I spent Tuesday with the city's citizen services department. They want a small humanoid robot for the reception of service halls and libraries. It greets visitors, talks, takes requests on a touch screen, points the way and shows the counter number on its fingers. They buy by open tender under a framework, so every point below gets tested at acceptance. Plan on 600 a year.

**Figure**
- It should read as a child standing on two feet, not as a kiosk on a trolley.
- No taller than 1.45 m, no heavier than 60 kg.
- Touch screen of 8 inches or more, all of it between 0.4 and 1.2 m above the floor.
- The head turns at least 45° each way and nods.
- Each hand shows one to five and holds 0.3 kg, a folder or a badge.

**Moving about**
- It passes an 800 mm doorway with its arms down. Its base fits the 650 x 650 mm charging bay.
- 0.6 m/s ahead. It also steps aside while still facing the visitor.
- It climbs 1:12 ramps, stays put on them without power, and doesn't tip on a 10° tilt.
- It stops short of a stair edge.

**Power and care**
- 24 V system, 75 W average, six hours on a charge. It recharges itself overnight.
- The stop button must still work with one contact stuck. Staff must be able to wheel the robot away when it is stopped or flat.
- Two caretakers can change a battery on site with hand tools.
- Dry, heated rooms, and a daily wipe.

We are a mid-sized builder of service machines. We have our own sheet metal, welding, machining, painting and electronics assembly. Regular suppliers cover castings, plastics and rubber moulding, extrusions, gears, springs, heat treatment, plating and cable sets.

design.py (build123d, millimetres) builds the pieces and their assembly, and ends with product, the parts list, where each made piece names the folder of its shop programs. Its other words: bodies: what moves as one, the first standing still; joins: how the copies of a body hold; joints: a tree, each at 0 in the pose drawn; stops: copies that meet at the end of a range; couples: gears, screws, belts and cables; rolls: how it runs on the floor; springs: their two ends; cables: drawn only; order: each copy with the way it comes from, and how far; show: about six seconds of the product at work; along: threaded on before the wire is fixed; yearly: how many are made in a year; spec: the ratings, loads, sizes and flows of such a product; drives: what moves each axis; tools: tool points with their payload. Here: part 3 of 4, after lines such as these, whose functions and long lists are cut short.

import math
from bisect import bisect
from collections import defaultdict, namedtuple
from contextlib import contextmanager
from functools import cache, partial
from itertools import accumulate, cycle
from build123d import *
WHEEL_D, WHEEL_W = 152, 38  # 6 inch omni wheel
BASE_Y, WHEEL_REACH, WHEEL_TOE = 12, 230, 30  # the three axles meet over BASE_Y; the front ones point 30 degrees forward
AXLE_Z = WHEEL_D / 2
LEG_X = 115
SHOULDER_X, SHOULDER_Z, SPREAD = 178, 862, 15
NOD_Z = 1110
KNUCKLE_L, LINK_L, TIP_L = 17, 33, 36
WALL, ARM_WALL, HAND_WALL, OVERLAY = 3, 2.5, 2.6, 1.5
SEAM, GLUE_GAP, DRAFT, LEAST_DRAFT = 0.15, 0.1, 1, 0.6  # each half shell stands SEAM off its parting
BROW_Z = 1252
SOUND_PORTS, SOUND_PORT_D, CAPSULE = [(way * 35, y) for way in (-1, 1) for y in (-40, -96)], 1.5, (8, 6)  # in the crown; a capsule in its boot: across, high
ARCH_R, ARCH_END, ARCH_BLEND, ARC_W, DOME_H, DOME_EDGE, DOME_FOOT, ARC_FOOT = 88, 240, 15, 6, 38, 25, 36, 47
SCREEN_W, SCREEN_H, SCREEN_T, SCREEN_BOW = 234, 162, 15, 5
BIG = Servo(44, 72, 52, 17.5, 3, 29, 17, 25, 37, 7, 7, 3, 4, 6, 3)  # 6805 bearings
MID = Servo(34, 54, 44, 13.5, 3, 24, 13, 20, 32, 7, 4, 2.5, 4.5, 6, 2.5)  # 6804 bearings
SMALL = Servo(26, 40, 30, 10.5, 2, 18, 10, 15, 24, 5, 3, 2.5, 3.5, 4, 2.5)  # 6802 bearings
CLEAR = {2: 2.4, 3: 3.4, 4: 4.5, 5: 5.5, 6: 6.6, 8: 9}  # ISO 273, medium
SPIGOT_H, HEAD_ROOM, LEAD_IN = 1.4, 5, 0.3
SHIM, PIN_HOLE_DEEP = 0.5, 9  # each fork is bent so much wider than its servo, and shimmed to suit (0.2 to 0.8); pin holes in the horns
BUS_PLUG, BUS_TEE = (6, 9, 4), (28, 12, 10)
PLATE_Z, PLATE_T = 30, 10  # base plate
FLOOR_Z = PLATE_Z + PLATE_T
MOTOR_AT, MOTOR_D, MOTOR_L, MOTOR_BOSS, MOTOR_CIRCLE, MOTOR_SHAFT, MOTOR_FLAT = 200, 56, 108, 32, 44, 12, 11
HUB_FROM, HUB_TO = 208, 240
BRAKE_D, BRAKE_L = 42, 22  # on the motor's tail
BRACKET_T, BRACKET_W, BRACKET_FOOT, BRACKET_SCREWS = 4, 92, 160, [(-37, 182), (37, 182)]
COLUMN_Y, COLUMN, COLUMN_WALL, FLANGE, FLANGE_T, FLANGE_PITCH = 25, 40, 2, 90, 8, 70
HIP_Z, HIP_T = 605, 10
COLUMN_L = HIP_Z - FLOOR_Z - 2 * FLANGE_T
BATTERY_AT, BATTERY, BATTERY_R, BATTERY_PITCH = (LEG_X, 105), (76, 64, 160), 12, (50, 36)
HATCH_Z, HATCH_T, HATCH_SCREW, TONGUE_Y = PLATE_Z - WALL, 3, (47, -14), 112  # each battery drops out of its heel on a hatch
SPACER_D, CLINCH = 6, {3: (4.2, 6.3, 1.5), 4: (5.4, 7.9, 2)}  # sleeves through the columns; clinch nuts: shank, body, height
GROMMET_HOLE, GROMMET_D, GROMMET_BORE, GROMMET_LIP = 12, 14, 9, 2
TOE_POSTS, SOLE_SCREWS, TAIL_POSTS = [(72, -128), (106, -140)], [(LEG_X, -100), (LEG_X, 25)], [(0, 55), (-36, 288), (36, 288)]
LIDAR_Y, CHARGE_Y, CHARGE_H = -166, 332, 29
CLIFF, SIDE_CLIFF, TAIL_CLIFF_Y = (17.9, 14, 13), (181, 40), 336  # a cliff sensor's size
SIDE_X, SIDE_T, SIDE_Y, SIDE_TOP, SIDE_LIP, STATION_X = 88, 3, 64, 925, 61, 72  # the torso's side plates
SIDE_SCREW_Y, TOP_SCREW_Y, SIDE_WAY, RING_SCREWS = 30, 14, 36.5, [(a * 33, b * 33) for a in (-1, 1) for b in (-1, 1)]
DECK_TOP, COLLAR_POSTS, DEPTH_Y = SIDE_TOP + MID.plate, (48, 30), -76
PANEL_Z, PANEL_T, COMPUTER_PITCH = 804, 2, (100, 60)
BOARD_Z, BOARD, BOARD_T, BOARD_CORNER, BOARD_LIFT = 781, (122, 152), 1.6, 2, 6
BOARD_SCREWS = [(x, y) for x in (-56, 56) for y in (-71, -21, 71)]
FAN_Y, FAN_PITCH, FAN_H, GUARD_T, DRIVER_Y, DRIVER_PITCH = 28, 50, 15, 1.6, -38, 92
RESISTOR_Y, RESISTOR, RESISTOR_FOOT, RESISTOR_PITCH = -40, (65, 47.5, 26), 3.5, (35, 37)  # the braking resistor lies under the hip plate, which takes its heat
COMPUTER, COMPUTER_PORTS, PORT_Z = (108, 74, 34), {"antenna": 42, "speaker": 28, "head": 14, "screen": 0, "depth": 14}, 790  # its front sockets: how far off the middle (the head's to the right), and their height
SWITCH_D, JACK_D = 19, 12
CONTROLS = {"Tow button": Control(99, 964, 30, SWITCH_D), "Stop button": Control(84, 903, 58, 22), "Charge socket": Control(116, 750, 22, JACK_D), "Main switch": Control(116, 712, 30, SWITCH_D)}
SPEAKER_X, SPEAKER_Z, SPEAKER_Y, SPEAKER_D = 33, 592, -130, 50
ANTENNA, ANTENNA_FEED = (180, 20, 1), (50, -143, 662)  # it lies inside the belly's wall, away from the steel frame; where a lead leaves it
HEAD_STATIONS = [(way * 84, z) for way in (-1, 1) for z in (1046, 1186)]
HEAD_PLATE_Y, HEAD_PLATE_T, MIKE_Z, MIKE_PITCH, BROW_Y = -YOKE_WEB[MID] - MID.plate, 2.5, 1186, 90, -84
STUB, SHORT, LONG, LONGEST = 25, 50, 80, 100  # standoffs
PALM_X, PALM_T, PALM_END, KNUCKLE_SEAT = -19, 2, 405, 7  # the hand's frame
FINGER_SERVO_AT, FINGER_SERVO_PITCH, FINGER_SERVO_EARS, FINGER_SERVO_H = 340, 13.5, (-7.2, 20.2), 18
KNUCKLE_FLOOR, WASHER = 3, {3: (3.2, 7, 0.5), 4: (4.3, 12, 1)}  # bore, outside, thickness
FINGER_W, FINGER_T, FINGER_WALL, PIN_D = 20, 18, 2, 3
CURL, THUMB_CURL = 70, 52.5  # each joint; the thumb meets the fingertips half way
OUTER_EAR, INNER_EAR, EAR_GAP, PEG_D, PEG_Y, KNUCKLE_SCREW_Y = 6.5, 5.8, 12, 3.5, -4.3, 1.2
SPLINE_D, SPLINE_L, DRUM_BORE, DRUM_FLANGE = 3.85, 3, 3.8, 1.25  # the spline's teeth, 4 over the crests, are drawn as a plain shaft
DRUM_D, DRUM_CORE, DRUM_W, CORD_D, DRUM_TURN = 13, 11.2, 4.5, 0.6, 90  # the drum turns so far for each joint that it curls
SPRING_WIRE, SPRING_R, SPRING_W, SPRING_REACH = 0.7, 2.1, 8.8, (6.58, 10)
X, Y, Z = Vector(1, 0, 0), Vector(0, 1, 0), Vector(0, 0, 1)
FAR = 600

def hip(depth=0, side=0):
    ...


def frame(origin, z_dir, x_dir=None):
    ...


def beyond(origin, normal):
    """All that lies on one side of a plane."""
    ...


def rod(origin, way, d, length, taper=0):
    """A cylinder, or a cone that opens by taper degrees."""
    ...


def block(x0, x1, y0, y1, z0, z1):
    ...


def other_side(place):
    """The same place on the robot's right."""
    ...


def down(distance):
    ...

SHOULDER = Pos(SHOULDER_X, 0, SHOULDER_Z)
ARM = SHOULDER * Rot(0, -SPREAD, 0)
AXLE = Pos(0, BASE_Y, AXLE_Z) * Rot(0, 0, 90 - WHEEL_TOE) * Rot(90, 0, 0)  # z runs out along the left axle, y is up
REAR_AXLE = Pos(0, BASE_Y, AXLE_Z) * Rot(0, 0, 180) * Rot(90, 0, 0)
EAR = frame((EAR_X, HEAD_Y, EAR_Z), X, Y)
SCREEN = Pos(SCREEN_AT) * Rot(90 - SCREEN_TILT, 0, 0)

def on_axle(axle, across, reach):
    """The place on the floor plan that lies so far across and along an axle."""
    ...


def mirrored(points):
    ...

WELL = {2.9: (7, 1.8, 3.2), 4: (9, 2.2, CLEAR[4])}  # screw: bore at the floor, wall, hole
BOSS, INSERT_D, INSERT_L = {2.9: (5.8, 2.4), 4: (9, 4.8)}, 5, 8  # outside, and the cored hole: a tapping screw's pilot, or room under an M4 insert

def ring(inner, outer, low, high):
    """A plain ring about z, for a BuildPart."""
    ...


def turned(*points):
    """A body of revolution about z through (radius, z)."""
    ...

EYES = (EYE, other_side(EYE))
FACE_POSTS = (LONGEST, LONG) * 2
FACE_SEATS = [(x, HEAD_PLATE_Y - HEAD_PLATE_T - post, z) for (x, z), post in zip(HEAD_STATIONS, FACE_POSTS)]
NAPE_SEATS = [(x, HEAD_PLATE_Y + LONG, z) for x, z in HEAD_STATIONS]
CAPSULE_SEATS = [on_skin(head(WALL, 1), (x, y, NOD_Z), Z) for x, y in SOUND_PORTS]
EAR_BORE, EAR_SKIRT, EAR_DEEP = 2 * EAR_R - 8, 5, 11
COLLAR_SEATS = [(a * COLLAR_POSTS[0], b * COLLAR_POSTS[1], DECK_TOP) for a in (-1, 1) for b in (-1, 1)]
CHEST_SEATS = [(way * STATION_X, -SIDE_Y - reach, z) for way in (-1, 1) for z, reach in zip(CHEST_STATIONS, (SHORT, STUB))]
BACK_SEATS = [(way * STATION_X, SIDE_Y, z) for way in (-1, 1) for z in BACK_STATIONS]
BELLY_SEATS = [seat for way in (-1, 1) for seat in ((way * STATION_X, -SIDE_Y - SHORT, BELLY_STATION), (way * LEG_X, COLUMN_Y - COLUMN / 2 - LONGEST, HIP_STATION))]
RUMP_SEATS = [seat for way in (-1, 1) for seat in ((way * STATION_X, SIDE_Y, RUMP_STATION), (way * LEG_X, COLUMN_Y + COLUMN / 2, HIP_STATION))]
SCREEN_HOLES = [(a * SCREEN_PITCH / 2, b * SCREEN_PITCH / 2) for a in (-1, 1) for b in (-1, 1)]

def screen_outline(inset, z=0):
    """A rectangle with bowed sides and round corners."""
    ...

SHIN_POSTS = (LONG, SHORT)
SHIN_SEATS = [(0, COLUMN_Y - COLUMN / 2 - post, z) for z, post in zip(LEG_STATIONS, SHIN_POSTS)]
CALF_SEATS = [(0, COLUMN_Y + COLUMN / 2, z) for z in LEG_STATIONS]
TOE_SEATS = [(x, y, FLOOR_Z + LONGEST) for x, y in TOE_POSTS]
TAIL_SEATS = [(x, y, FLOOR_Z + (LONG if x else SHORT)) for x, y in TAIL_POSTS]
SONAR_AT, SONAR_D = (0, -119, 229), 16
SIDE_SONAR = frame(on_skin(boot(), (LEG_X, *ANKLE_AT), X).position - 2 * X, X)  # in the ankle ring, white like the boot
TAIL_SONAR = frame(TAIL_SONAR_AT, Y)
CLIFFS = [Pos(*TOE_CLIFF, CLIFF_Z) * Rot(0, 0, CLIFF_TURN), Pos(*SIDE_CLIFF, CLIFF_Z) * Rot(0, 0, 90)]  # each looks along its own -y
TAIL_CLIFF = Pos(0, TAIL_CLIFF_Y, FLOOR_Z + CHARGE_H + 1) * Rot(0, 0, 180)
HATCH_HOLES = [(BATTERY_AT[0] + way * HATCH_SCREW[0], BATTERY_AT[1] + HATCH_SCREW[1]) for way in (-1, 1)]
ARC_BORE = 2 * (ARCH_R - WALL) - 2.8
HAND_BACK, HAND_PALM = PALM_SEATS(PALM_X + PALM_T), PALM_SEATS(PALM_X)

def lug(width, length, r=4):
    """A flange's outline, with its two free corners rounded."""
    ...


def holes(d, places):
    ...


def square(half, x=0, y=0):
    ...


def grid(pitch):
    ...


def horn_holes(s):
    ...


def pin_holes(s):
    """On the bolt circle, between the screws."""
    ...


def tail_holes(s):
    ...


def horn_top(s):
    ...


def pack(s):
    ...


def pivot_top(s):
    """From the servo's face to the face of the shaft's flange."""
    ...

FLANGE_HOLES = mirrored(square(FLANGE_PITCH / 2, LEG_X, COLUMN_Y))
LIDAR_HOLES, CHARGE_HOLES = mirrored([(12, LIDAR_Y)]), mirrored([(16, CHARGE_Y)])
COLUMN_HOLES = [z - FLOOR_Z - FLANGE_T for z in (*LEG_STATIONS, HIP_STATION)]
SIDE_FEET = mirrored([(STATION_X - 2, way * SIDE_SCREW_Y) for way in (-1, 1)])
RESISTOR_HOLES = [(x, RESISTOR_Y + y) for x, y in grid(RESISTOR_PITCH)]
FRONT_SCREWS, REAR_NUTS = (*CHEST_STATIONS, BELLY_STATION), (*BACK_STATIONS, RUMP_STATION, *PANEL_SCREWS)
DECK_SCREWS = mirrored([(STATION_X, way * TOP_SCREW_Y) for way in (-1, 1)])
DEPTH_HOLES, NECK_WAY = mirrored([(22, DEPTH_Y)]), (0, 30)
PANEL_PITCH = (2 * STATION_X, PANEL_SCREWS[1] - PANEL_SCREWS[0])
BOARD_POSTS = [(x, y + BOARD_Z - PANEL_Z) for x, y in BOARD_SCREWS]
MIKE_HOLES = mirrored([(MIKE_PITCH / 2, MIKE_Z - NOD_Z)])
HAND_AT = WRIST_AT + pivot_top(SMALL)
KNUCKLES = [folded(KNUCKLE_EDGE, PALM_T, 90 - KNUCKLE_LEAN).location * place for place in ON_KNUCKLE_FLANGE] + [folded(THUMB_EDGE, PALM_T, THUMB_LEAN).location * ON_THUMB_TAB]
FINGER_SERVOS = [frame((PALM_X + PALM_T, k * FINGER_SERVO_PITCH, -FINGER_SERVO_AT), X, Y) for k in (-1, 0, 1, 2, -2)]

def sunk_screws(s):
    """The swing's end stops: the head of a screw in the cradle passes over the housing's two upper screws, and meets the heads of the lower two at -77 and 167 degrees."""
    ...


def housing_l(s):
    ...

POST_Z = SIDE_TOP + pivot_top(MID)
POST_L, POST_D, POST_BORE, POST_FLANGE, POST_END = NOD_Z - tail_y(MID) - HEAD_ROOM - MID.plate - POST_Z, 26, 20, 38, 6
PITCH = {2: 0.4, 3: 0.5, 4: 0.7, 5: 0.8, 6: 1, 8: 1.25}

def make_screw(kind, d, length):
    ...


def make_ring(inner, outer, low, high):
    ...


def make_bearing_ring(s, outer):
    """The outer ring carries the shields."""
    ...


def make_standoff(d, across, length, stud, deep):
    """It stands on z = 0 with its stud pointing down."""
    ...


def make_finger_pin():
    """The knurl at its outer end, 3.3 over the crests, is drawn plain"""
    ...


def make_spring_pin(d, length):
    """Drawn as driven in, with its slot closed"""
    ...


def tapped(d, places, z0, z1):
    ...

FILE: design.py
def drilled(threads):
    add([rod(t["from"], Vector(t["to"]) - Vector(t["from"]), t["d"], math.dist(t["from"], t["to"])) for t in threads], mode=Mode.SUBTRACT)


def case_threads(s):
    places = square(s.square) + tail_holes(s)
    return tapped(s.screw, places, 0, -10) + tapped(s.screw, places, -s.depth, 10 - s.depth)


def horn_threads(s, idler):
    return tapped(s.screw, horn_holes(s), horn_top(s), horn_top(s) - 12) + (tapped(s.screw, horn_holes(s), -s.depth - horn_top(s), 8 - s.depth - horn_top(s)) if idler else [])


def bus_plug():
    """What a keyed bus socket takes, under z = 0."""
    x, y, deep = BUS_PLUG
    return block(-x / 2, x / 2, -y / 2, y / 2, -deep, 0)


def bus_socket(s, way):
    """In either flank of a servo's case; z points out."""
    return frame((way * s.width / 2, s.square + 7.5, -s.depth / 2), way * X, Z)


def make_bus_tee():
    length, width, high = BUS_TEE
    with BuildPart() as tee:
        add([block(-length / 2, length / 2, -width / 2, width / 2, 0, high), bus_plug()])
        add([frame((way * length / 2, 0, high / 2), way * X, Z) * bus_plug() for way in (-1, 1)], mode=Mode.SUBTRACT)
    return tee.part


def make_servo_case(s, idler):
    """Its face lies on z = 0, its tail points along +y."""
    with BuildPart() as case:
        with BuildSketch():
            with Locations((0, (s.length - s.width) / 2)):
                RectangleRounded(s.width, s.length, s.width / 10)
        extrude(amount=-s.depth)
        chamfer(case.edges().group_by(Axis.Z)[0] + case.edges().group_by(Axis.Z)[-1], 2 * LEAD_IN)
        add(rod((0, 0, 0), Z, s.outside - 0.05, horn_top(s) - 0.5))
        add(rod((0, 0, 9), -Z, s.horn + 0.2, 9 + (s.depth if idler else 10)), mode=Mode.SUBTRACT)
        add([bus_socket(s, way) * bus_plug() for way in (-1, 1)], mode=Mode.SUBTRACT)
        drilled(case_threads(s))
    return case.part


def make_servo_horn(s, idler):
    with BuildPart() as horn:
        add(rod((0, 0, horn_top(s)), -Z, s.horn, horn_top(s) + (s.depth + horn_top(s) if idler else 9.9)))
        chamfer(horn.edges().filter_by(GeomType.CIRCLE), LEAD_IN)
        add([rod((0, 0, horn_top(s)), -Z, s.spigot, 2), *[rod((x, y, horn_top(s)), -Z, s.pin, PIN_HOLE_DEEP) for x, y in pin_holes(s)]], mode=Mode.SUBTRACT)
        drilled(horn_threads(s, idler))
    return horn.part


def make_finger_servo():
    with BuildPart() as case:
        add([block(-4.5, 4.5, -5, 18, 0, FINGER_SERVO_H), block(-4.5, 4.5, -9.2, 22.2, 0, 1.5)])
        add([rod((0, 0, FINGER_SERVO_H), -Z, 4.1, 4), *[rod((0, y, 0), Z, 2.2, 2) for y in FINGER_SERVO_EARS]], mode=Mode.SUBTRACT)
    return case.part


DRUM_Z = FINGER_SERVO_H + 0.5
SPLINE_THREAD = tapped(2, [(0, 0)], DRUM_Z + SPLINE_L, DRUM_Z - 2)


def make_finger_servo_spline():
    with BuildPart() as spline:
        add(rod((0, 0, FINGER_SERVO_H - 3.9), Z, SPLINE_D, SPLINE_L + 4.4))
        drilled(SPLINE_THREAD)
    return spline.part


MOTOR_THREADS = tapped(5, square(MOTOR_CIRCLE / 2 / math.sqrt(2)), MOTOR_AT, MOTOR_AT - 10)
AXLE_THREAD = tapped(5, [(0, 0)], HUB_TO - 0.5, HUB_TO - 14)


def make_wheel_motor():
    back, gear = MOTOR_AT - MOTOR_L, MOTOR_AT - 52
    with BuildPart() as motor:
        add(turned((0, back - BRAKE_L), (BRAKE_D / 2, back - BRAKE_L), (BRAKE_D / 2, back), (MOTOR_D / 2 - 3, back), (MOTOR_D / 2 - 1, back + 2), (MOTOR_D / 2 - 1, gear), (MOTOR_D / 2, gear), (MOTOR_D / 2, MOTOR_AT), (MOTOR_BOSS / 2, MOTOR_AT),
                   (MOTOR_BOSS / 2, MOTOR_AT + BRACKET_T), (7.6, MOTOR_AT + BRACKET_T), (7.6, MOTOR_AT - 20), (0, MOTOR_AT - 20)))
        drilled(MOTOR_THREADS)
    return motor.part


def make_wheel_shaft():
    with BuildPart() as axle:
        add(turned((0, MOTOR_AT - 19.9), (7.5, MOTOR_AT - 19.9), (7.5, HUB_FROM), (MOTOR_SHAFT / 2, HUB_FROM), (MOTOR_SHAFT / 2, HUB_TO - 1), (MOTOR_SHAFT / 2 - 0.5, HUB_TO - 0.5), (0, HUB_TO - 0.5)))
        add(block(-9, 9, MOTOR_FLAT - MOTOR_SHAFT / 2, 9, HUB_FROM, HUB_TO), mode=Mode.SUBTRACT)
        drilled(AXLE_THREAD)
    return axle.part


def make_omni_wheel():
    """Two rows of eight rollers on a hub with a D bore. They turn freely, but are drawn in one with the hub"""
    r, thick, long = WHEEL_D / 2, 9, 19
    waist = math.sqrt(r * r - long * long) - r + thick
    barrel = Edge.make_three_point_arc((-long, waist, 0), (0, thick, 0), (long, waist, 0))
    roller = Solid.revolve(Face(Wire([barrel, *Wire.make_polygon([(long, waist, 0), (long, 0, 0), (-long, 0, 0), (-long, waist, 0)], close=False).edges()])), 360, Axis.X)
    with BuildPart() as wheel:
        add([rod((0, 0, WHEEL_REACH - 14), Z, 2 * (r - thick - 3), 28), rod((0, 0, HUB_FROM), Z, 26, 10)])
        add([Rot(0, 0, 45 * k + 22.5 * row) * Pos(0, thick - r, WHEEL_REACH + (2 * row - 1) * (WHEEL_W / 2 - thick)) * roller for row in (0, 1) for k in range(8)])
        add(rod((0, 0, HUB_TO), Z, 30, 10), mode=Mode.SUBTRACT)
        add(rod((0, 0, HUB_FROM), Z, MOTOR_SHAFT + 0.04, 40).cut(block(-9, 9, MOTOR_FLAT - MOTOR_SHAFT / 2 + 0.02, 9, 0, FAR)), mode=Mode.SUBTRACT)
    return wheel.part


BATTERY_THREADS = tapped(4, grid(BATTERY_PITCH), 0, 9)  # inserts in the floor of its case


def make_clinch_nut(d):
    shank, across, high = CLINCH[d]
    return make_round_unit((d / 2, -0.9), (shank / 2, -0.9), (shank / 2, 0), (across / 2, 0), (across / 2, high), (d / 2, high))


def make_grommet(panel):
    with BuildPart() as grommet:
        add([ring(GROMMET_BORE, GROMMET_D, z, z + GROMMET_LIP) for z in (0, -panel - GROMMET_LIP)])
        fillet(grommet.edges().filter_by(GeomType.CIRCLE).group_by(SortBy.RADIUS)[-1], 0.4 * GROMMET_LIP)
        add(ring(GROMMET_BORE, GROMMET_HOLE, -panel, 0))
    return grommet.part


def make_fan_guard():
    with BuildPart() as guard:
        with BuildSketch():
            for r in (28, 20, 12):
                Circle(r + GUARD_T / 2)
                Circle(r - GUARD_T / 2, mode=Mode.SUBTRACT)
            for turn in (45, 135):
                Rectangle(FAN_PITCH * math.sqrt(2), GUARD_T, rotation=turn)
            with Locations(*square(FAN_PITCH / 2)):
                Circle(4)
            holes(CLEAR[4], square(FAN_PITCH / 2))
        extrude(amount=GUARD_T)
    return guard.part


def make_unit(size, threads=(), lugs=0, hole=CLEAR[4], r=3):
    """A bought module in a box that stands on z = 0, with tapped holes or with two lugs so far apart."""
    with BuildPart() as unit:
        with BuildSketch():
            RectangleRounded(*size[:2], r)
        extrude(amount=size[2])
        if lugs:
            with BuildSketch():
                RectangleRounded(lugs + 10, 12, 3)
                holes(hole, mirrored([(lugs / 2, 0)]))
            extrude(amount=2)
        if threads:
            drilled(threads)
    return unit.part


def make_round_unit(*profile, threads=()):
    with BuildPart() as unit:
        add(turned(*profile))
        if threads:
            drilled(threads)
    return unit.part


SCREEN_THREADS = tapped(4, SCREEN_HOLES, ARM_WALL, ARM_WALL + 7)
COMPUTER_THREADS = tapped(3, grid(COMPUTER_PITCH), 0, 8)
LIDAR_THREADS, CHARGE_THREADS = (tapped(4, [(x, 0) for x, _ in places], 0, 9) for places in (LIDAR_HOLES, CHARGE_HOLES))
DEPTH_THREADS = tapped(3, [(x, 0) for x, _ in DEPTH_HOLES], 0, 7)


def make_screen():
    """A panel of 212 x 138, with a picture of 202 x 126, behind its cover glass."""
    with BuildPart() as tablet:
        extrude(screen_outline(3.9, ARM_WALL), SCREEN_T - ARM_WALL, dir=Z)
        add(rod((0, SCREEN_H / 2 - 8, SCREEN_T - 0.5), Z, 6, 1), mode=Mode.SUBTRACT)  # its camera
        drilled(SCREEN_THREADS)
    return tablet.part


def make_computer():
    with BuildPart() as computer:
        add(make_unit(COMPUTER, COMPUTER_THREADS))
        with Locations(*[(-x, PANEL_Z - PORT_Z, COMPUTER[2]) for x in sorted({way * x for x in COMPUTER_PORTS.values() for way in (-1, 1)})]):
            Box(9, 5.5, 10, mode=Mode.SUBTRACT)  # keyed sockets
    return computer.part


def make_antenna():
    """Flat as it is sold, and drawn as it is stuck to the wall."""
    (length, width, thick), z = ANTENNA, ANTENNA_FEED[2]
    with BuildPart() as antenna:
        add(block(-length / 2, length / 2, -FAR, 0, z - width / 2, z + width / 2))
        add(hip(WALL + GLUE_GAP, 1), mode=Mode.INTERSECT)
        add(hip(WALL + GLUE_GAP + thick, 1), mode=Mode.SUBTRACT)
    return antenna.part


def make_braking_resistor():
    """Its ribs are left off"""
    length, width, high = RESISTOR
    with BuildPart() as resistor:
        with BuildSketch():
            RectangleRounded(length, width, 2)
            holes(CLEAR[4], grid(RESISTOR_PITCH))
        extrude(amount=RESISTOR_FOOT)
        with BuildSketch(Plane.YZ):
            lug(high + 1, high, 6)
        extrude(amount=length / 2, both=True)
    return resistor.part


def make_fan():
    """Frame, hub and struts without the blades"""
    with BuildPart() as fan:
        with BuildSketch():
            RectangleRounded(60, 60, 4)
            holes(57, [(0, 0)])
            Circle(14.5)
            for turn in (45, 135):
                Rectangle(58, 3, rotation=turn)
            holes(4.3, square(FAN_PITCH / 2))
        extrude(amount=FAN_H)
    return fan.part


def make_light_strip():
    with BuildPart() as strip:
        add(ring(ARC_BORE - 4, ARC_BORE - 0.2, -3, 5))
        add(beyond((0, ARC_FOOT + 6 - AXLE_Z, 0), -Y), mode=Mode.SUBTRACT)
    return strip.part


def make_brow_camera():
    with BuildPart() as camera:
        add([block(-8, 8, -10, 6, -4, 0), rod((0, 0, 0), Z, 8.6, 24, -LEAST_DRAFT)])
    return camera.part


# ---------------------------------------------------------------- pieces
WHITE, GREY, BLACK, BLUE = "white plastic", "#8a9096 plastic", "black plastic", "#4f9be8 plastic"
STEEL, STRONG_STEEL, SHEET, BAR = "mild steel S235", "structural steel S355", "aluminium 5052-H32", "aluminium 6061-T6"
PIECES, MAKERS = {}, {}


def made(material, finish, *names, **words):
    for name in names:
        folder = name.lower().replace(" ", "_")
        PIECES[name], MAKERS[name] = {"folder": folder, "material": material, "finish": finish, **words}, globals()["make_" + folder]


def bought(name, sold_as, maker, finish=None, grams=None, material=None, threads=None, flexible=False):
    words = {"bought": sold_as, "finish": finish, "grams": grams, "material": material, "threads": threads, "flexible": flexible}
    PIECES[name], MAKERS[name] = {word: value for word, value in words.items() if value}, maker


def pair(*names):
    return [f"{hand_} {name}" for name in names for hand_ in ("Left", "Right")]


made("ABS", WHITE, "Face shell", "Rear head", "Ear cover", "Chest", "Back", "Screen housing", "Hip front", "Hip rear", "Leg front", "Leg rear", "Wheel cover", "Tail", "Sleeve", "Shutter",
     *pair("boot", "sole", "cap front", "cap rear", "upper arm front", "upper arm rear", "forearm front", "forearm rear", "hand back"))
made("ABS", BLACK, "Collar", "Shoulder ring", "Shin band", *pair("tail panel"))
made("ABS", GREY, "Elbow cover upper", "Elbow cover lower", *pair("palm", "ankle ring", "forearm ring"))
made("PC", "#16204e plastic", "Eye window")
made("PC", "#15151a plastic", "Collar window")
made("PC", BLUE, "Ear ring", "Light arc")
made("acetal (POM)", WHITE, "Knuckle", "Finger link", "Fingertip", "Cord drum")
made(STEEL, "zinc steel", "Base plate", "Battery hatch", "Motor bracket", "Hip plate", *pair("side plate"))
made(STEEL, "dark grey paint", "Column flange", "Leg column")
made(SHEET, "aluminium", "Board panel", "Shoulder cradle", "Neck cradle", "Head plate", "Arm bracket", "Twist disc")
made(STRONG_STEEL, "zinc steel", "Deck", "Forearm frame", *pair("hand frame"))
made(STRONG_STEEL, "blackened steel", "Yoke")
made("alloy steel 42CrMo4", "blackened steel", "Shoulder yoke")  # hardened after bending: the servo's whole torque twists one side of its web
made(BAR, "aluminium", "Shoulder housing", "Twist housing", "Wrist housing", "Shoulder shaft", "Twist shaft", "Wrist shaft",
     "Shoulder spacer", "Twist spacer", "Wrist spacer", "Arm stem", "Neck post", "Elbow stop")
made("stainless steel 304", "steel", "Spread case shim", "Spread idler shim", "Hinge case shim", "Hinge idler shim")
made("spring steel", "steel", "Finger spring", flexible=True)
made("FR4", "green plastic", "Power board", "Hand board")

SERVOS = {"Swing": (BIG, False, "bus servo 24 V 30 W, 300:1, 10 N m, absolute encoder", 430), "Spread": (BIG, True, "bus servo 24 V 30 W, 300:1, 10 N m, absolute encoder, with idler", 440),
          "Twist": (MID, False, "bus servo 24 V 12 W, 250:1, 4 N m, absolute encoder", 155), "Hinge": (MID, True, "bus servo 24 V 12 W, 250:1, 4 N m, absolute encoder, with idler", 160),
          "Wrist": (SMALL, False, "bus servo 24 V 4 W, 200:1, 1 N m, potentiometer", 55)}
for kind, (s, idler, sold_as, grams) in SERVOS.items():
    bought(f"{kind} servo", sold_as, partial(make_servo_case, s, idler), "aluminium" if kind == "Hinge" else "black anodised aluminium", round(0.88 * grams), "aluminium", case_threads(s))
    bought(f"{kind} servo horn", sold_as, partial(make_servo_horn, s, idler), "steel", round(0.12 * grams), "steel", horn_threads(s, idler))
PIVOTS = {BIG: ("Shoulder", 6805), MID: ("Twist", 6804), SMALL: ("Wrist", 6802)}
for s, (_, number) in PIVOTS.items():
    bought(f"Bearing {number} outer ring", f"BEARING {number}", partial(make_bearing_ring, s, True))
    bought(f"Bearing {number} inner ring", f"BEARING {number}", partial(make_bearing_ring, s, False))
FINGER_SERVO = "micro servo 23 x 9 x 18, 6 V, metal gears, 300 deg, 0.2 N m"
WHEEL_MOTOR = "brushless planetary gear motor 56 mm, 24 V 60 W, 33:1, 90 rpm, 5 N m, Hall sensors, spring-applied brake 24 V 7 W, 0.12 N m"
bought("Finger servo", FINGER_SERVO, make_finger_servo, BLACK, 9, "aluminium")
bought("Finger servo spline", FINGER_SERVO, make_finger_servo_spline, "steel", 0.6, "steel", SPLINE_THREAD)
bought("Wheel motor", WHEEL_MOTOR, make_wheel_motor, "steel", 1640, "steel", MOTOR_THREADS)
bought("Wheel motor shaft", WHEEL_MOTOR, make_wheel_shaft, "steel", 60, "steel C45", AXLE_THREAD)
bought("Omni wheel", "omni wheel 152 x 38, double row, rubber rollers, D bore 12, 30 kg", make_omni_wheel, "black rubber", 750, "aluminium")
bought("Battery", "lithium battery pack 24 V 10 Ah, in a hard case, with XT60 socket, protection board, 20 A fuse and thermistor",
       partial(make_unit, BATTERY, BATTERY_THREADS, r=BATTERY_R), "#27509a plastic", 1900, "ABS", BATTERY_THREADS)
bought("Lidar", "lidar 5 V 1 W, 12 m, set to a sector of 150 degrees", partial(make_round_unit, (0, 0), (19, 0), (19, 20), (17, 22), (17, 34), (0, 34), threads=LIDAR_THREADS), BLACK, 45, "PC", LIDAR_THREADS)
bought("Charging contacts", "sprung charging contact block, 2 poles, 30 V 10 A, with infrared receiver for the dock's beacon", partial(make_unit, (50, 30, CHARGE_H), CHARGE_THREADS), BLACK, 60, "PA6", CHARGE_THREADS)
bought("Cliff sensor", "time-of-flight cliff sensor, 4 degree beam, 12 degrees down, 50 Hz, 5 V 0.1 W", partial(make_unit, CLIFF, r=0.5), BLACK, 5, "ABS")
for name, finish in (("Sonar", "dark grey plastic"), ("Side sonar", WHITE)):
    bought(name, f"ultrasonic sensor 16 mm, beam 110 x 60 degrees, 5 V 0.1 W{', white' * (finish == WHITE)}",
           partial(make_round_unit, (0, -16), (SONAR_D / 2, -16), (SONAR_D / 2, 3), (5, 3), (5, 2), (0, 2)), finish, 6, "ABS")
bought("Light strip", "LED strip 8 mm, blue, 5 V 1.5 W", make_light_strip, BLUE, 8, "PVC")
bought("Ear lights", "LED ring 106 mm, blue, 5 V 1.5 W", partial(make_ring, 88, EAR_BORE + 0.05, -10, -7), WHITE, 12, "FR4")
bought("Eye display", "round LCD module 80 mm, 5 V 0.5 W", partial(make_round_unit, (0, -5), (36, -5), (39, 0), (0, 0)), BLACK, 35, "glass")
bought("Brow camera", "USB camera module 13 MP, 5 V 1 W", make_brow_camera, BLACK, 6, "ABS")

bought("Microphone", "electret microphone capsule 6 x 2.7 in a rubber boot 8 x 6, with lead", partial(make_round_unit, (0, -CAPSULE[1]), (CAPSULE[0] / 2, -CAPSULE[1]), (CAPSULE[0] / 2, 0), (1, 0), (1, -1), (0, -1)), "black rubber", 1, "rubber")
bought("Microphone array", "USB microphone array processor for 4 remote capsules, with hub and LED outputs, 5 V 0.5 W", partial(make_unit, (78, 14, 8), lugs=MIKE_PITCH, hole=CLEAR[3]), BLACK, 20, "ABS")
bought("Depth camera", "USB depth camera 5 V 2 W", partial(make_unit, (64, 16, 14), DEPTH_THREADS), BLACK, 45, "aluminium", DEPTH_THREADS)
bought("Screen", "touch screen 9.4 inch, 1280 x 800, USB-C, 12 V 6 W, VESA 75", make_screen, "#1c1414 plastic", 480, "glass", SCREEN_THREADS)
bought("Computer", "embedded computer with 5G modem and audio amplifier, 12 V 15 W, finned case", make_computer, "black anodised aluminium", 480, "aluminium", COMPUTER_THREADS)
bought("Antenna", "self-adhesive flexible 5G antenna 180 x 20 on foam tape, 2 x 2 MIMO, 0.7 to 6 GHz, with two RG178 leads", make_antenna, BLACK, 4, "PET")
bought("Wheel driver", "brushless motor driver, 3 channels, 24 V, 8 A peak a phase, supply limited to 10 A, RS-485, passes the brakes' supply on", partial(make_unit, (80, 44, 26), lugs=DRIVER_PITCH), "black anodised aluminium", 190, "aluminium")
bought("Braking resistor", "aluminium-housed braking resistor 10 ohm 100 W, with 120 C thermal cut-out and silicone lead", make_braking_resistor, "aluminium", 115, "aluminium")
bought("Fan", "axial fan 60 x 60 x 15, 12 V 1.6 W", make_fan, BLACK, 41, "PBT-GF30")
bought("Fan guard", "wire guard for a 60 mm fan", make_fan_guard, "chrome", 8, "steel")
bought("Speaker", "loudspeaker 50 mm, 4 ohm 3 W", partial(make_round_unit, (0, 3), (10, 3), (22, 0), (SPEAKER_D / 2, 0), (SPEAKER_D / 2, 3), (14, 11), (14, 20), (0, 20)), "zinc steel", 55, "steel")
STOP = "emergency stop button 22 mm, 40 mm head, twist release, 2 NC"
bought("Stop button", STOP, partial(make_round_unit, (0, -47), (11, -47), (11, 0), (14.75, 0), (14.75, 11), (9, 11), (9, 20), (20, 20), (20, 32), (14, 39), (0, 39)), "red plastic", 56, "PA6",
       [{"male": True, "d": 22, "pitch": 1.5, "from": [0, 0, -13], "to": [0, 0, -0.5]}])
bought("Stop button nut", "fixing ring M22 x 1.5", partial(make_ring, 22, 29, -6, 0), GREY, 4, "PA6", [{"male": False, "d": 22, "pitch": 1.5, "from": [0, 0, -6], "to": [0, 0, 0]}])
for name, sold_as in (("Main switch", "latching push switch 19 mm, 36 V 5 A"), ("Tow button", "momentary push button 19 mm, 2 NO, 36 V 3 A")):
    bought(name, sold_as, partial(make_round_unit, (0, -24), (SWITCH_D / 2, -24), (SWITCH_D / 2, 0), (11, 0), (11, 2), (8, 2), (8, 4), (0, 4)), "steel", 22, "stainless steel 304",
           [{"male": True, "d": SWITCH_D, "pitch": 1, "from": [0, 0, -12], "to": [0, 0, -0.5]}])
bought("Charge socket", "panel DC jack 5.5 x 2.5, M12 x 1, 30 V 5 A", partial(make_round_unit, (0, -14), (JACK_D / 2, -14), (JACK_D / 2, 0), (7, 0), (7, 2), (2.9, 2), (2.9, -8), (1.25, -8), (1.25, 0), (0, 0)), BLACK, 6, "PA6",
       [{"male": True, "d": JACK_D, "pitch": 1, "from": [0, 0, -10], "to": [0, 0, -0.5]}])
for name, d, grams in (("Main switch", SWITCH_D, 3), ("Tow button", SWITCH_D, 3), ("Charge socket", JACK_D, 2)):
    bought(f"{name} nut", f"fixing ring M{d} x 1", partial(make_ring, d, d + 5, -3, 0), "steel", grams, "brass", [{"male": False, "d": d, "pitch": 1, "from": [0, 0, -3], "to": [0, 0, 0]}])
bought("Insert", "INSERT M4x8", partial(make_ring, 4, INSERT_D, -INSERT_L, 0))
bought("Axle washer", "large washer 5.3 x 20 x 1.5", partial(make_ring, 5.3, 20, 0, 1.5), "zinc steel", 3, "steel")
bought("Side grommet", f"rubber grommet for a 12 mm hole, 12 x {GROMMET_BORE}, {SIDE_T} mm panel", partial(make_grommet, SIDE_T), "black rubber", 1, "rubber", flexible=True)
bought("Bus tee", "servo bus T adapter, one keyed plug and two sockets, 4 poles, 5 A", make_bus_tee, BLACK, 4, "PA6")
for d in CLINCH:
    bought(f"Clinch nut M{d}", f"CLINCH M{d}", partial(make_clinch_nut, d))
bought("Column sleeve", "steel spacer sleeve 6 x 4.3 x 40", partial(make_ring, 4.3, SPACER_D, 0, COLUMN), "zinc steel", 4.3, "steel")
bought("Washer M3", "ISO7089 M3", partial(make_ring, *WASHER[3][:2], 0, WASHER[3][2]))
bought("Screen washer", "large washer ISO 7093, 4.3 x 12 x 1", partial(make_ring, *WASHER[4][:2], 0, WASHER[4][2]), "zinc steel", 0.8, "steel")
bought("Finger pin", "knurled pin 3 x 20, with 2 mm of knurl at one end", make_finger_pin, "steel", 1.1, "stainless steel 303")
for name, (d, across, length, stud, deep) in {**{f"Standoff M4x{post}": (4, 7, post, 7, 14) for post in (STUB, SHORT, LONG, LONGEST)}, "Board standoff": (3, 5.5, BOARD_LIFT, 4, 5)}.items():
    bought(name, f"male-female hexagon standoff M{d} x {length} + {stud}, {across} across flats, brass", partial(make_standoff, d, across, length, stud, deep), "brass", None, "brass",
           [{"male": True, "d": d, "pitch": PITCH[d], "from": [0, 0, 0], "to": [0, 0, -stud]}, *tapped(d, [(0, 0)], length, length - deep)])

# ---------------------------------------------------------------- putting it together, in the order of assembly
PLACES, BODIES, JOINS, STEPS = defaultdict(list), defaultdict(list), [], [[]]
JOINTS, DRIVES, COUPLES, STOPS, SPRINGS, TOOLS, ROLLING = [], [], [], [], [], [], []
HERE, FLIP = Location(), Rot(180, 0, 0)
SIDES = {"left": lambda place: place, "right": other_side}
BODIES["base"] = []


def place(piece, where=HERE, on="base"):
    PLACES[piece].append(where)
    BODIES[on].append(name := f"{piece}-{len(PLACES[piece])}")
    return name


def step(copies, way, travel):
    STEPS[-1].append({"put": list(copies), "from": list(Vector(way).normalized()), "travel": travel} if STEPS[-1] else {"put": list(copies)})
    return copies


def fit(piece, where, on, way, travel, **joins):
    """One copy, put in from way; joins name what it is glued, pressed or welded to."""
    name, = step([place(piece, where, on)], way, travel)
    JOINS.extend([name, other, how] for how, other in joins.items())
    return name


def z_of(where):
    return Plane(where).z_dir


def screw_in(piece, places, on, travel):
    """Pieces that each go in along their own z."""
    ways = defaultdict(list)
    for where in places:
        ways[tuple(round(v, 6) for v in z_of(where))].append(place(piece, where, on))
    return [name for way, names in ways.items() for name in step(names, way, travel)]


def screws(kind, d, length, places, on="base", reach=None):
    """Machine screws go in with medium threadlocker, or with a nylon patch where they pass through plastic; M3 in servos and horns take 1.3 N m.
    reach: how far the screw rides in on its driver."""
    piece = {"ISO4762": f"Cap screw M{d}x{length}", "ISO7380": f"Button screw M{d}x{length}", "ISO10642": f"Countersunk screw M{d}x{length}", "TAPPING": f"Tapping screw {d}x{length}"}[kind]
    bought(piece, f"{kind} {'M' * (kind != 'TAPPING')}{d}x{length}", partial(make_screw, kind, d, length))
    return screw_in(piece, places, on, reach or length + 2)


def at(where, points, z, up=True):
    return [where * Pos(x, y, z) * (HERE if up else FLIP) for x, y in points]


def along(seats, way, lift=0, where=HERE):
    return [where * frame(Vector(seat) + way * lift, way) for seat in seats]


@contextmanager
def group(name, way, travel):
    """What is built aside, and then put in as one."""
    STEPS.append([])
    yield
    steps = STEPS.pop()
    first = not STEPS[-1]
    STEPS[-1] += [{"group": name, "steps": steps}, {"put": ["@" + name]} if first else {"put": ["@" + name], "from": list(Vector(way).normalized()), "travel": travel}]


def inserts(shell, seats, way, on="base", where=HERE):
    """Knurled inserts, flush in the bosses that grow along way."""
    JOINS.extend([name, shell, "press"] for name in screw_in("Insert", along(seats, -way, 0, where), on, 10))  # they are melted in, not pressed cold


def clinch_nuts(sheet, d, places, on="base"):
    JOINS.extend([name, sheet, "press"] for name in screw_in(f"Clinch nut M{d}", places, on, 3))


def spring_pins(s, length, where, top, on, *through):
    """They are driven in along z with their heads at top, and clock the pieces that they pass through."""
    piece = f"Spring pin {s.pin}x{length}"
    bought(piece, f"slotted spring pin ISO 8752 {s.pin} x {length}, heavy duty", partial(make_spring_pin, s.pin, length), "blackened steel", material="spring steel")
    JOINS.extend([name, other, "press"] for name in screw_in(piece, at(where, pin_holes(s), top), on, length + 2) for other in through)


def standoffs(lengths, seats, way, on="base", where=HERE):
    step([place(f"Standoff M4x{length}", spot, on) for length, spot in zip(cycle(lengths), along(seats, -way, 0, where))], -way, 10)


def hinge(name, on, moves, where, way, turn=None):
    JOINTS.append({"name": name, "type": "hinge", "on": on, "moves": moves, "at": list(where.position), "axis": list(way), **({"range": list(turn)} if turn else {})})


def drive(name, motor, rated, peak, speed, brake=False):
    DRIVES.append({"joint": name, "by": list(motor), "rated": rated, "peak": peak, "speed": speed, "brake": brake})


def servo(kind, where, case_on, horn_on, way, travel, horn=None):
    return step([place(f"{kind} servo", where, case_on), place(f"{kind} servo horn", horn or where, horn_on)], way, travel)


def pivot(s, where, fixed, turning):
    """Housing, two bearings and shaft, on the plate before a servo's face."""
    size, number = PIVOTS[s]
    out = z_of(where)
    with group(f"{turning} pivot", out, 8):
        shell = fit(f"{size} housing", where * Pos(0, 0, s.plate), fixed, out, 0)
        for z, way in ((horn_top(s), -out), (horn_top(s) + s.wide + s.web, out)):
            rings = step([place(f"Bearing {number} outer ring", where * Pos(0, 0, z), fixed), place(f"Bearing {number} inner ring", where * Pos(0, 0, z), turning)], way, s.wide + 4)
            JOINS.append([rings[0], shell, "glue"])  # retaining compound
            if way != out:
                fit(f"{size} spacer", where * Pos(0, 0, z + s.wide), turning, out, s.wide + s.web + 4)
        output = fit(f"{size} shaft", where * Pos(0, 0, horn_top(s)), turning, out, pack(s) + 4)
    length, top, sunk = {BIG: 35, MID: 30, SMALL: 25}[s], s.plate + housing_l(s), sunk_screws(s)
    screws("ISO4762", s.screw, length, at(where, [hole for hole in square(s.square) if hole not in sunk], top), fixed)
    if sunk:
        screws("ISO10642", s.screw, length, at(where, sunk, top), fixed)
    return output


def horn_pins(s, where, on, horn):
    """They stand out of the horn by the thickness of its yoke, in line with the yoke's slot."""
    spring_pins(s, 10, where, horn_top(s) + s.plate, on, horn)


def both_faces(s, where, on, way, horn=False):
    """A shim slides in from way, and screws go through both cheeks of a fork: into the servo's case, or into its horn and idler."""
    points, lift = (horn_holes(s), horn_top(s)) if horn else (tail_holes(s), 0)
    fit(f"{'Spread' if s is BIG else 'Hinge'} {'idler' if horn else 'case'} shim", where * down(s.depth + lift), on, way, 32 if horn else 2 * s.width)
    screws("ISO7380", 3, 8, at(where, points, lift + s.plate) + at(where, points, -s.depth - SHIM - lift - s.plate, False), on)


def close_shells(front, rear, seats, where, on, way=-Y):
    """Two half shells, screwed together through the frame."""
    out = Plane(where).from_local_coords(way) - where.position
    fit(front, where, on, out, 90)
    fit(rear, where, on, -out, 110)
    screws("TAPPING", 2.9, 13, along(seats, -way, WELL[2.9][1], where), on)


def build_base():
    """A wheel cover is spread at its foot and lifted off, and the wheel then comes out along its axle. The batteries charge in place; for a new one the robot is laid
    on its side, and the pack is drawn out of its heel and unplugged there. A boot sits on its sole's lip, is screwed down at the toe, and held down at the heel by the leg's rear shell."""
    with group("base plate", Z, 0):
        fit("Base plate", HERE, "base", Z, 0)
        for side, to in SIDES.items():
            with group(f"{side} column", Z, 30):  # MAG fillet welds in a jig
                foot = to(Pos(LEG_X, COLUMN_Y, FLOOR_Z))
                tube = fit("Leg column", foot * Pos(0, 0, FLANGE_T), "base", Z, 0)
                fit("Column flange", foot, "base", -Z, 10, weld=tube)
                fit("Column flange", foot * Pos(0, 0, FLANGE_T + COLUMN_L), "base", Z, 10, weld=tube)
                for z in COLUMN_HOLES:  # after painting; the shells' screws clamp through them
                    fit("Column sleeve", foot * frame((0, -COLUMN / 2, FLANGE_T + z), Y), "base", Y, COLUMN + 2, glue=tube)
    screws("ISO4762", 8, 16, at(HERE, FLANGE_HOLES, FLOOR_Z + FLANGE_T))
    for name, axle in (("left wheel", AXLE), ("right wheel", other_side(AXLE)), ("rear wheel", REAR_AXLE)):
        out = z_of(axle)
        with group(name + " drive", Z, 60):
            fit("Motor bracket", axle, "base", Z, 0)
            motor = step([place("Wheel motor", axle), place("Wheel motor shaft", axle, name)], -out, 45)
            screws("ISO7380", 5, 12, at(axle, square(MOTOR_CIRCLE / 2 / math.sqrt(2)), MOTOR_AT + BRACKET_T))
            ROLLING.append([name, fit("Omni wheel", axle, name, out, 35)])
            fit("Axle washer", axle * Pos(0, 0, HUB_TO), name, out, 12)
            screws("ISO7380", 5, 12, [axle * Pos(0, 0, HUB_TO + 1.5)], name)
        screws("ISO7380", 6, 12, at(HERE, [on_axle(axle, *hole) for hole in BRACKET_SCREWS], FLOOR_Z + BRACKET_T))
        hinge(name, "base", name, axle * Pos(0, 0, WHEEL_REACH), out)
        drive(name, motor, 5, 12, 540, brake=True)
    fit("Lidar", Pos(0, LIDAR_Y, FLOOR_Z), "base", Z, 20)
    fit("Charging contacts", Pos(0, CHARGE_Y, FLOOR_Z), "base", Z, 20)
    screws("ISO7380", 4, 16, at(HERE, LIDAR_HOLES + CHARGE_HOLES, PLATE_Z, False))
    with group("tail", Z, 200):
        shell = fit("Tail", HERE, "base", Z, 0)
        inserts(shell, TAIL_SEATS, Z)
        standoffs([SHORT, LONG, LONG], TAIL_SEATS, Z)
        fit("Sonar", TAIL_SONAR, "base", Y, 25, glue=shell)
        fit("Cliff sensor", TAIL_CLIFF, "base", Y, 20, glue=shell)
        fit("Left tail panel", HERE, "base", X, 30, glue=shell)
        fit("Right tail panel", HERE, "base", -X, 30, glue=shell)
    screws("ISO7380", 4, 16, at(HERE, TAIL_POSTS, PLATE_Z, False))
    for (side, to), out in zip(SIDES.items(), (1, -1)):
        spots = lambda points: [(out * x, y, *z) for x, y, *z in points]
        with group(f"{side} sole", -Z, 60):
            tray = fit(f"{side.title()} sole", HERE, "base", Z, 0)
            for where in map(to, CLIFFS):
                fit("Cliff sensor", where, "base", -Plane(where).y_dir, 20, glue=tray)
        screws("ISO7380", 4, 10, at(HERE, spots(SOLE_SCREWS), PLATE_Z - WALL, False))
        with group(f"{side} boot", Z, 560):
            shell = fit(f"{side.title()} boot", HERE, "base", Z, 0)
            inserts(shell, spots(TOE_SEATS), Z)
            standoffs([LONGEST], spots(TOE_SEATS), Z)
            fit(f"{side.title()} ankle ring", HERE, "base", out * X, 10, glue=shell)
            fit("Side sonar", to(SIDE_SONAR), "base", out * X, 25, glue=shell)
        screws("ISO7380", 4, 20, at(HERE, spots(TOE_POSTS), PLATE_Z - WALL, False))
        hatch = to(Pos(*BATTERY_AT, HATCH_Z))
        with group(f"{side} battery", -Z, BATTERY[2] + 10):
            fit("Battery hatch", hatch, "base", Z, 0)
            fit("Battery", hatch, "base", Z, 10)
            screws("ISO7380", 4, 10, at(hatch, grid(BATTERY_PITCH), -HATCH_T, False))
        screws("ISO7380", 5, 16, at(HERE, spots(HATCH_HOLES), HATCH_Z - HATCH_T, False))
        rim_ = to(AXLE * Pos(0, 0, ARCH_END))
        with group(f"{side} light", z_of(rim_), 25):
            light = fit("Light arc", rim_, "base", Z, 0, glue=shell)
            fit("Light strip", rim_, "base", -z_of(rim_), 15, glue=light)
        fit("Wheel cover", rim_ * Pos(0, 0, ARC_W), "base", z_of(rim_), 45, snap=light)


def build_frame():
    with group("hip plate", Z, 40):
        fit("Hip plate", HERE, "base", Z, 0)
        fit("Braking resistor", Pos(0, RESISTOR_Y, HIP_Z) * FLIP, "base", -Z, 10)
        screws("ISO7380", 4, 10, at(HERE, RESISTOR_HOLES, HIP_Z - RESISTOR_FOOT, False))
    screws("ISO4762", 8, 16, at(HERE, FLANGE_HOLES, HIP_Z - FLANGE_T, False))
    fit("Fan", Pos(0, FAN_Y, HIP_Z + HIP_T), "base", Z, 20)
    fit("Fan guard", Pos(0, FAN_Y, HIP_Z + HIP_T + FAN_H), "base", Z, 10)
    screws("ISO7380", 4, 25, at(HERE, square(FAN_PITCH / 2, 0, FAN_Y), HIP_Z + HIP_T + FAN_H + GUARD_T))
    fit("Wheel driver", Pos(0, DRIVER_Y, HIP_Z + HIP_T), "base", Z, 20)
    screws("ISO7380", 4, 8, at(HERE, mirrored([(DRIVER_PITCH / 2, DRIVER_Y)]), HIP_Z + HIP_T + 2))
    for side, to in SIDES.items():
        where, on = to(frame((SIDE_X, 0, SHOULDER_Z), X, Y)), f"{side} shoulder"
        out, swing, spread = z_of(where), where * Rot(0, 0, 180), to(SPREAD_CRADLE)
        with group(f"{side} side", Z, 30):
            plate, x = fit(f"{side.title()} side plate", where, "base", Z, 0), out.X * STATION_X
            clinch_nuts(plate, 4, along([(x, SIDE_Y - SIDE_T, z) for z in REAR_NUTS], -Y) + at(HERE, [(x, way * TOP_SCREW_Y) for way in (-1, 1)], SIDE_TOP - SIDE_T, False))
            fit("Side grommet", where * Pos(0, SIDE_WAY, SIDE_T), "base", out, 8)
            motor = servo("Swing", swing, "base", on, -out, 12)
            output = pivot(BIG, swing, "base", on)
            fit("Shoulder ring", where * Pos(0, 0, SIDE_T), "base", out, 40)
            screws("ISO7380", 3, 6, at(where, RING_SCREWS, SIDE_T + ARM_WALL))
            with group(f"{side} cradle", out, 15):
                holder, stop = fit("Shoulder cradle", spread, on, out, 0), [(out.X * BIG.square, -BIG.square)]
                clinch_nuts(holder, 3, at(swing, stop, pivot_top(BIG) + BIG.plate), on)
                screws("ISO4762", 3, 6, at(swing, stop, pivot_top(BIG), False), on)  # the swing's stop screw
            spring_pins(BIG, 36, swing, pivot_top(BIG) + BIG.plate, on, holder, output, motor[1])
            screws("ISO4762", 3, 35, at(swing, horn_holes(BIG), pivot_top(BIG) + BIG.plate), on)
        screws("ISO7380", 6, 10, at(HERE, [hole for hole in SIDE_FEET if hole[0] * out.X > 0], HIP_Z + HIP_T + SIDE_T), reach=SIDE_TOP - HIP_Z)
        hinge(f"{side} swing", "base", on, to(SHOULDER), -X, (-40, 150))
        drive(f"{side} swing", motor, 10, 15, 70)
    with group("neck", Z, 70):
        clinch_nuts(fit("Deck", HERE, "base", Z, 0), 4, along(COLLAR_SEATS, -Z, MID.plate))
        motor = servo("Twist", PAN_SERVO, "base", "neck", -Z, 12)
        output = pivot(MID, PAN_SERVO, "base", "neck")
        spring_pins(MID, 30, PAN_SERVO, pivot_top(MID) + 3.5, "neck", output, motor[1], "Neck post-1")
        fit("Neck post", Pos(0, 0, POST_Z), "neck", Z, 10)
        screws("ISO4762", 3, 35, at(PAN_SERVO, horn_holes(MID), pivot_top(MID) + POST_END), "neck")
        fit("Depth camera", Pos(0, DEPTH_Y, DECK_TOP), "base", Z, 10)
        screws("ISO7380", 3, 8, at(HERE, DEPTH_HOLES, SIDE_TOP, False))
    screws("ISO7380", 4, 8, at(HERE, DECK_SCREWS, DECK_TOP))
    hinge("head turn", "base", "neck", PAN_SERVO, Z, (-60, 60))
    drive("head turn", motor, 4, 6, 90)


def close_body():
    floor = WELL[4][1]
    for side, to in SIDES.items():
        where = to(Pos(LEG_X, 0, 0))
        with group(f"{side} shin", -Y, 160):
            inserts(fit("Leg front", where, "base", Z, 0), SHIN_SEATS, -Y, where=where)
            standoffs(SHIN_POSTS, SHIN_SEATS, -Y, where=where)
        fit("Leg rear", where, "base", Y + 0.3 * Z, 20)
        screws("ISO4762", 4, 50, along(CALF_SEATS, Y, floor, where))
        fit("Shin band", where, "base", -Y, 110, glue=f"{side.title()} boot-1")
        fit("Sonar", where * frame(SONAR_AT, -Y), "base", -Y, 25, glue=f"{side.title()} boot-1")
    with group("belly", -Y, 160):
        shell = fit("Hip front", HERE, "base", Z, 0)
        inserts(shell, BELLY_SEATS, -Y)
        standoffs([SHORT, LONGEST], BELLY_SEATS, -Y)
        JOINS.extend([name, shell, "glue"] for name in screw_in("Speaker", along([(way * SPEAKER_X, SPEAKER_Y, SPEAKER_Z) for way in (-1, 1)], Y), "base", 20))
        fit("Antenna", HERE, "base", Y, 20, glue=shell)
    with group("chest", -Y + 0.01 * Z, 160):
        inserts(fit("Chest", HERE, "base", Z, 0), CHEST_SEATS, -Y)
        standoffs([SHORT, STUB], CHEST_SEATS, -Y)
        fit("Screen housing", SCREEN, "base", z_of(SCREEN), 10)
        fit("Screen", SCREEN, "base", z_of(SCREEN), 20)
        screw_in("Screen washer", at(SCREEN, SCREEN_HOLES, -WALL, False), "base", 5)
        screws("ISO7380", 4, 12, at(SCREEN, SCREEN_HOLES, -WALL - WASHER[4][2], False))  # 0.6 N m: 8 MPa under the washer
    screws("ISO7380", 4, 10, along([(way * STATION_X, SIDE_T - SIDE_Y, z) for way in (-1, 1) for z in FRONT_SCREWS], Y), reach=2 * SIDE_Y + 10)
    with group("collar", Z, 150):
        lid = fit("Collar", HERE, "base", Z, 0)
        fit("Collar window", HERE, "base", -Y - Z, 20, glue=lid)
    screws("ISO7380", 4, 8, along(COLLAR_SEATS, Z, floor))
    with group("electronics", Y, 150):  # the computer's front leads are plugged so far out, and their loops then hang before it
        clinch_nuts(fit("Board panel", PANEL, "base", Y, 0), 3, at(PANEL, BOARD_POSTS, 0, False))
        fit("Computer", PANEL * FLIP, "base", -Y, 10)
        screws("ISO7380", 3, 8, at(PANEL, grid(COMPUTER_PITCH), PANEL_T))
        screw_in("Board standoff", at(PANEL, BOARD_POSTS, PANEL_T), "base", 8)
        fit("Power board", POWER_BOARD, "base", Y, 10)
        screws("ISO7380", 3, 6, at(POWER_BOARD, BOARD_SCREWS, BOARD_T))
    screws("ISO7380", 4, 8, at(PANEL, grid(PANEL_PITCH), PANEL_T))
    fit("Hip rear", HERE, "base", Y, 160)
    screws("ISO7380", 4, 8, along(RUMP_SEATS[::2], Y, floor))
    screws("ISO4762", 4, 50, along(RUMP_SEATS[1::2], Y, floor))
    with group("back", Y + 0.01 * Z, 140):
        fit("Back", HERE, "base", Z, 0)
        for piece, (y, z, *_) in CONTROLS.items():
            fit(piece, frame((0, y, z), Y), "base", Y, 80)
            fit(piece + " nut", frame((0, y - ARM_WALL, z), Y), "base", -Y, 50)
    screws("ISO7380", 4, 8, along(BACK_SEATS, Y, floor))


def build_head():
    fit("Neck cradle", NOD_SERVO, "neck", Z, 10)
    screws("ISO7380", 3, 8, at(HERE, square(MID.square - 3), POST_Z + POST_L + MID.plate), "neck")
    motor = servo("Hinge", NOD_SERVO, "neck", "head", Z, 25)
    both_faces(MID, NOD_SERVO, "neck", Y)
    horn_pins(MID, NOD_SERVO, "head", motor[1])
    plate = frame((0, HEAD_PLATE_Y, NOD_Z), -Y, X)
    with group("head frame", -Y, 60):
        clinch_nuts(fit("Head plate", plate, "head", Z, 0), 3, at(plate, square(MID.square) + MIKE_HOLES, HEAD_PLATE_T), "head")
        fit("Yoke", plate * FLIP, "head", Y, 10)
        screws("ISO7380", 3, 8, at(plate, square(MID.square), -MID.plate, False), "head")
        fit("Microphone array", plate * Pos(0, MIKE_Z - NOD_Z) * FLIP, "head", Y, 10)
        screws("ISO7380", 3, 6, at(plate, MIKE_HOLES, -2, False), "head")
    both_faces(MID, NOD_SERVO, "head", Y, horn=True)
    # Turned far aside, the snout would dip into the collar: from 30 to 60 degrees of turn the controller takes the forward nod from 20 to 0.
    # Each range is given for the other axis at rest
    hinge("head nod", "neck", "head", Pos(0, 0, NOD_Z), X, (-20, 20))
    drive("head nod", motor, 4, 6, 60)
    with group("face", -Y, 160):
        shell = fit("Face shell", HERE, "head", Z, 0)
        inserts(shell, FACE_SEATS, -Y, "head")
        for eye in EYES:
            fit("Eye window", eye, "head", z_of(eye), 20, glue=shell)
            fit("Eye display", eye * down(WALL), "head", -z_of(eye), 15, glue=shell)
        fit("Brow camera", frame((0, BROW_Y, BROW_Z), -Y, X), "head", Y, 25, glue=shell)
        for seat in CAPSULE_SEATS:  # each boot is sealed to the wall round its own port
            fit("Microphone", seat * down(GLUE_GAP), "head", -z_of(seat), 10, glue=shell)
        standoffs(FACE_POSTS, FACE_SEATS, -Y, "head")
    standoffs([LONG], [(x, HEAD_PLATE_Y, z) for x, z in HEAD_STATIONS], -Y, "head")
    for side, to in SIDES.items():
        ear_ = to(EAR)
        with group(f"{side} ear", z_of(ear_), 20):
            light = fit("Ear ring", ear_, "head", Z, 0, glue=shell)
            fit("Ear lights", ear_, "head", -z_of(ear_), 10, glue=light)
            fit("Ear cover", ear_, "head", z_of(ear_), 10, glue=light)
    STEPS[-1].append({"put": [place("Rear head", HERE, "head")], "path": [[0, 25, 0], [0, 140, 60]]})
    screws("ISO7380", 4, 8, along(NAPE_SEATS, Y, WELL[4][1]), "head")


def build_finger(name, root, links, on, pin_way, curl=CURL):
    """A knuckle, its links and a tip; each joint has a pin and a spring, and one cord curls them all."""
    last, where, across = fit("Knuckle", root, on, z_of(root), 25), root * Pos(0, 0, KNUCKLE_L), Plane(root).x_dir
    fit("Washer M3", root * Pos(0, KNUCKLE_SCREW_Y, KNUCKLE_FLOOR), on, z_of(root), 20)
    screws("ISO7380", 3, 6, [root * Pos(0, KNUCKLE_SCREW_Y, KNUCKLE_FLOOR + WASHER[3][2])], on)  # 0.25 N m: 14 MPa under the washer
    for k, piece in enumerate(["Finger link"] * links + ["Fingertip"], 1):
        joint = f"{name} {k}"
        spring = fit("Finger spring", where, on, z_of(root), 20)
        segment = fit(piece, where, joint, z_of(root), 20)
        fit("Finger pin", where * frame((-FINGER_W / 2, 0, 0), X), joint, across * math.copysign(1, across.dot(pin_way)), FINGER_W + 2, press=segment)
        hinge(joint, on, joint, where, across, (0, curl))
        COUPLES.append({"follows": joint, "drive": name, "ratio": CURL / DRUM_TURN / (links + 1), "cable": True})  # the joints share one cord and settle as the load bids, not in step
        STOPS.append({"joint": joint, "at": 0, "between": [segment, last]})
        SPRINGS.append({"copy": spring, **{end: [body_, list((where * Pos(way * SPRING_W / 2, SPRING_REACH[0], way * SPRING_REACH[1])).position)] for end, body_, way in (("from", on, -1), ("to", joint, 1))}})
        last, on, where = segment, joint, where * Pos(0, 0, LINK_L)


def build_hand(side, to, *wrist):
    arm, on = to(ARM), f"{side} hand"
    up, back = z_of(arm), z_of(to(ARM * FINGER_SERVOS[0]))
    frame_ = fit(f"{side.title()} hand frame", arm, on, -up, 10)
    spring_pins(SMALL, 22, to(ARM * WRIST_SERVO), pivot_top(SMALL) + PALM_T, on, frame_, *wrist)
    screws("ISO4762", 2, 25, at(arm, horn_holes(SMALL), -HAND_AT - PALM_T, False), on)
    for finger, where in zip(FINGERS, FINGER_SERVOS):
        name, where = f"{side} {finger}", to(ARM * where)
        motor = step([place("Finger servo", where, on), place("Finger servo spline", where, name + " drum")], back, 10)
        screws("ISO4762", 2, 4, at(where, [(0, y) for y in FINGER_SERVO_EARS], 1.5), on)
        fit("Cord drum", where * Pos(0, 0, DRUM_Z), name + " drum", back, 8, press=motor[1])  # on the splines
        screws("ISO4762", 2, 5, [where * Pos(0, 0, DRUM_Z + DRUM_W)], name + " drum")
        hinge(name, on, name + " drum", where, back * math.copysign(1, back.X), (0, DRUM_TURN * (2 * THUMB_CURL / CURL if finger == "thumb" else 3)))
        drive(name, motor, 0.2, 0.28, 300)
    for finger, root in zip(FINGERS[:4], KNUCKLES):
        build_finger(f"{side} {finger}", to(ARM * root), 2, on, Y)
    close_shells(f"{side.title()} hand back", f"{side.title()} palm", [(x * (1 if side == "left" else -1), y, z) for x, y, z in HAND_PALM], arm, on, X if side == "left" else -X)
    build_finger(f"{side} thumb", to(ARM * KNUCKLES[-1]), 1, on, Z, THUMB_CURL)
    TOOLS.append({"on": frame_, "at": list(to(ARM * Pos(-40, 0, -430)).position), "payload_kg": 0.3})
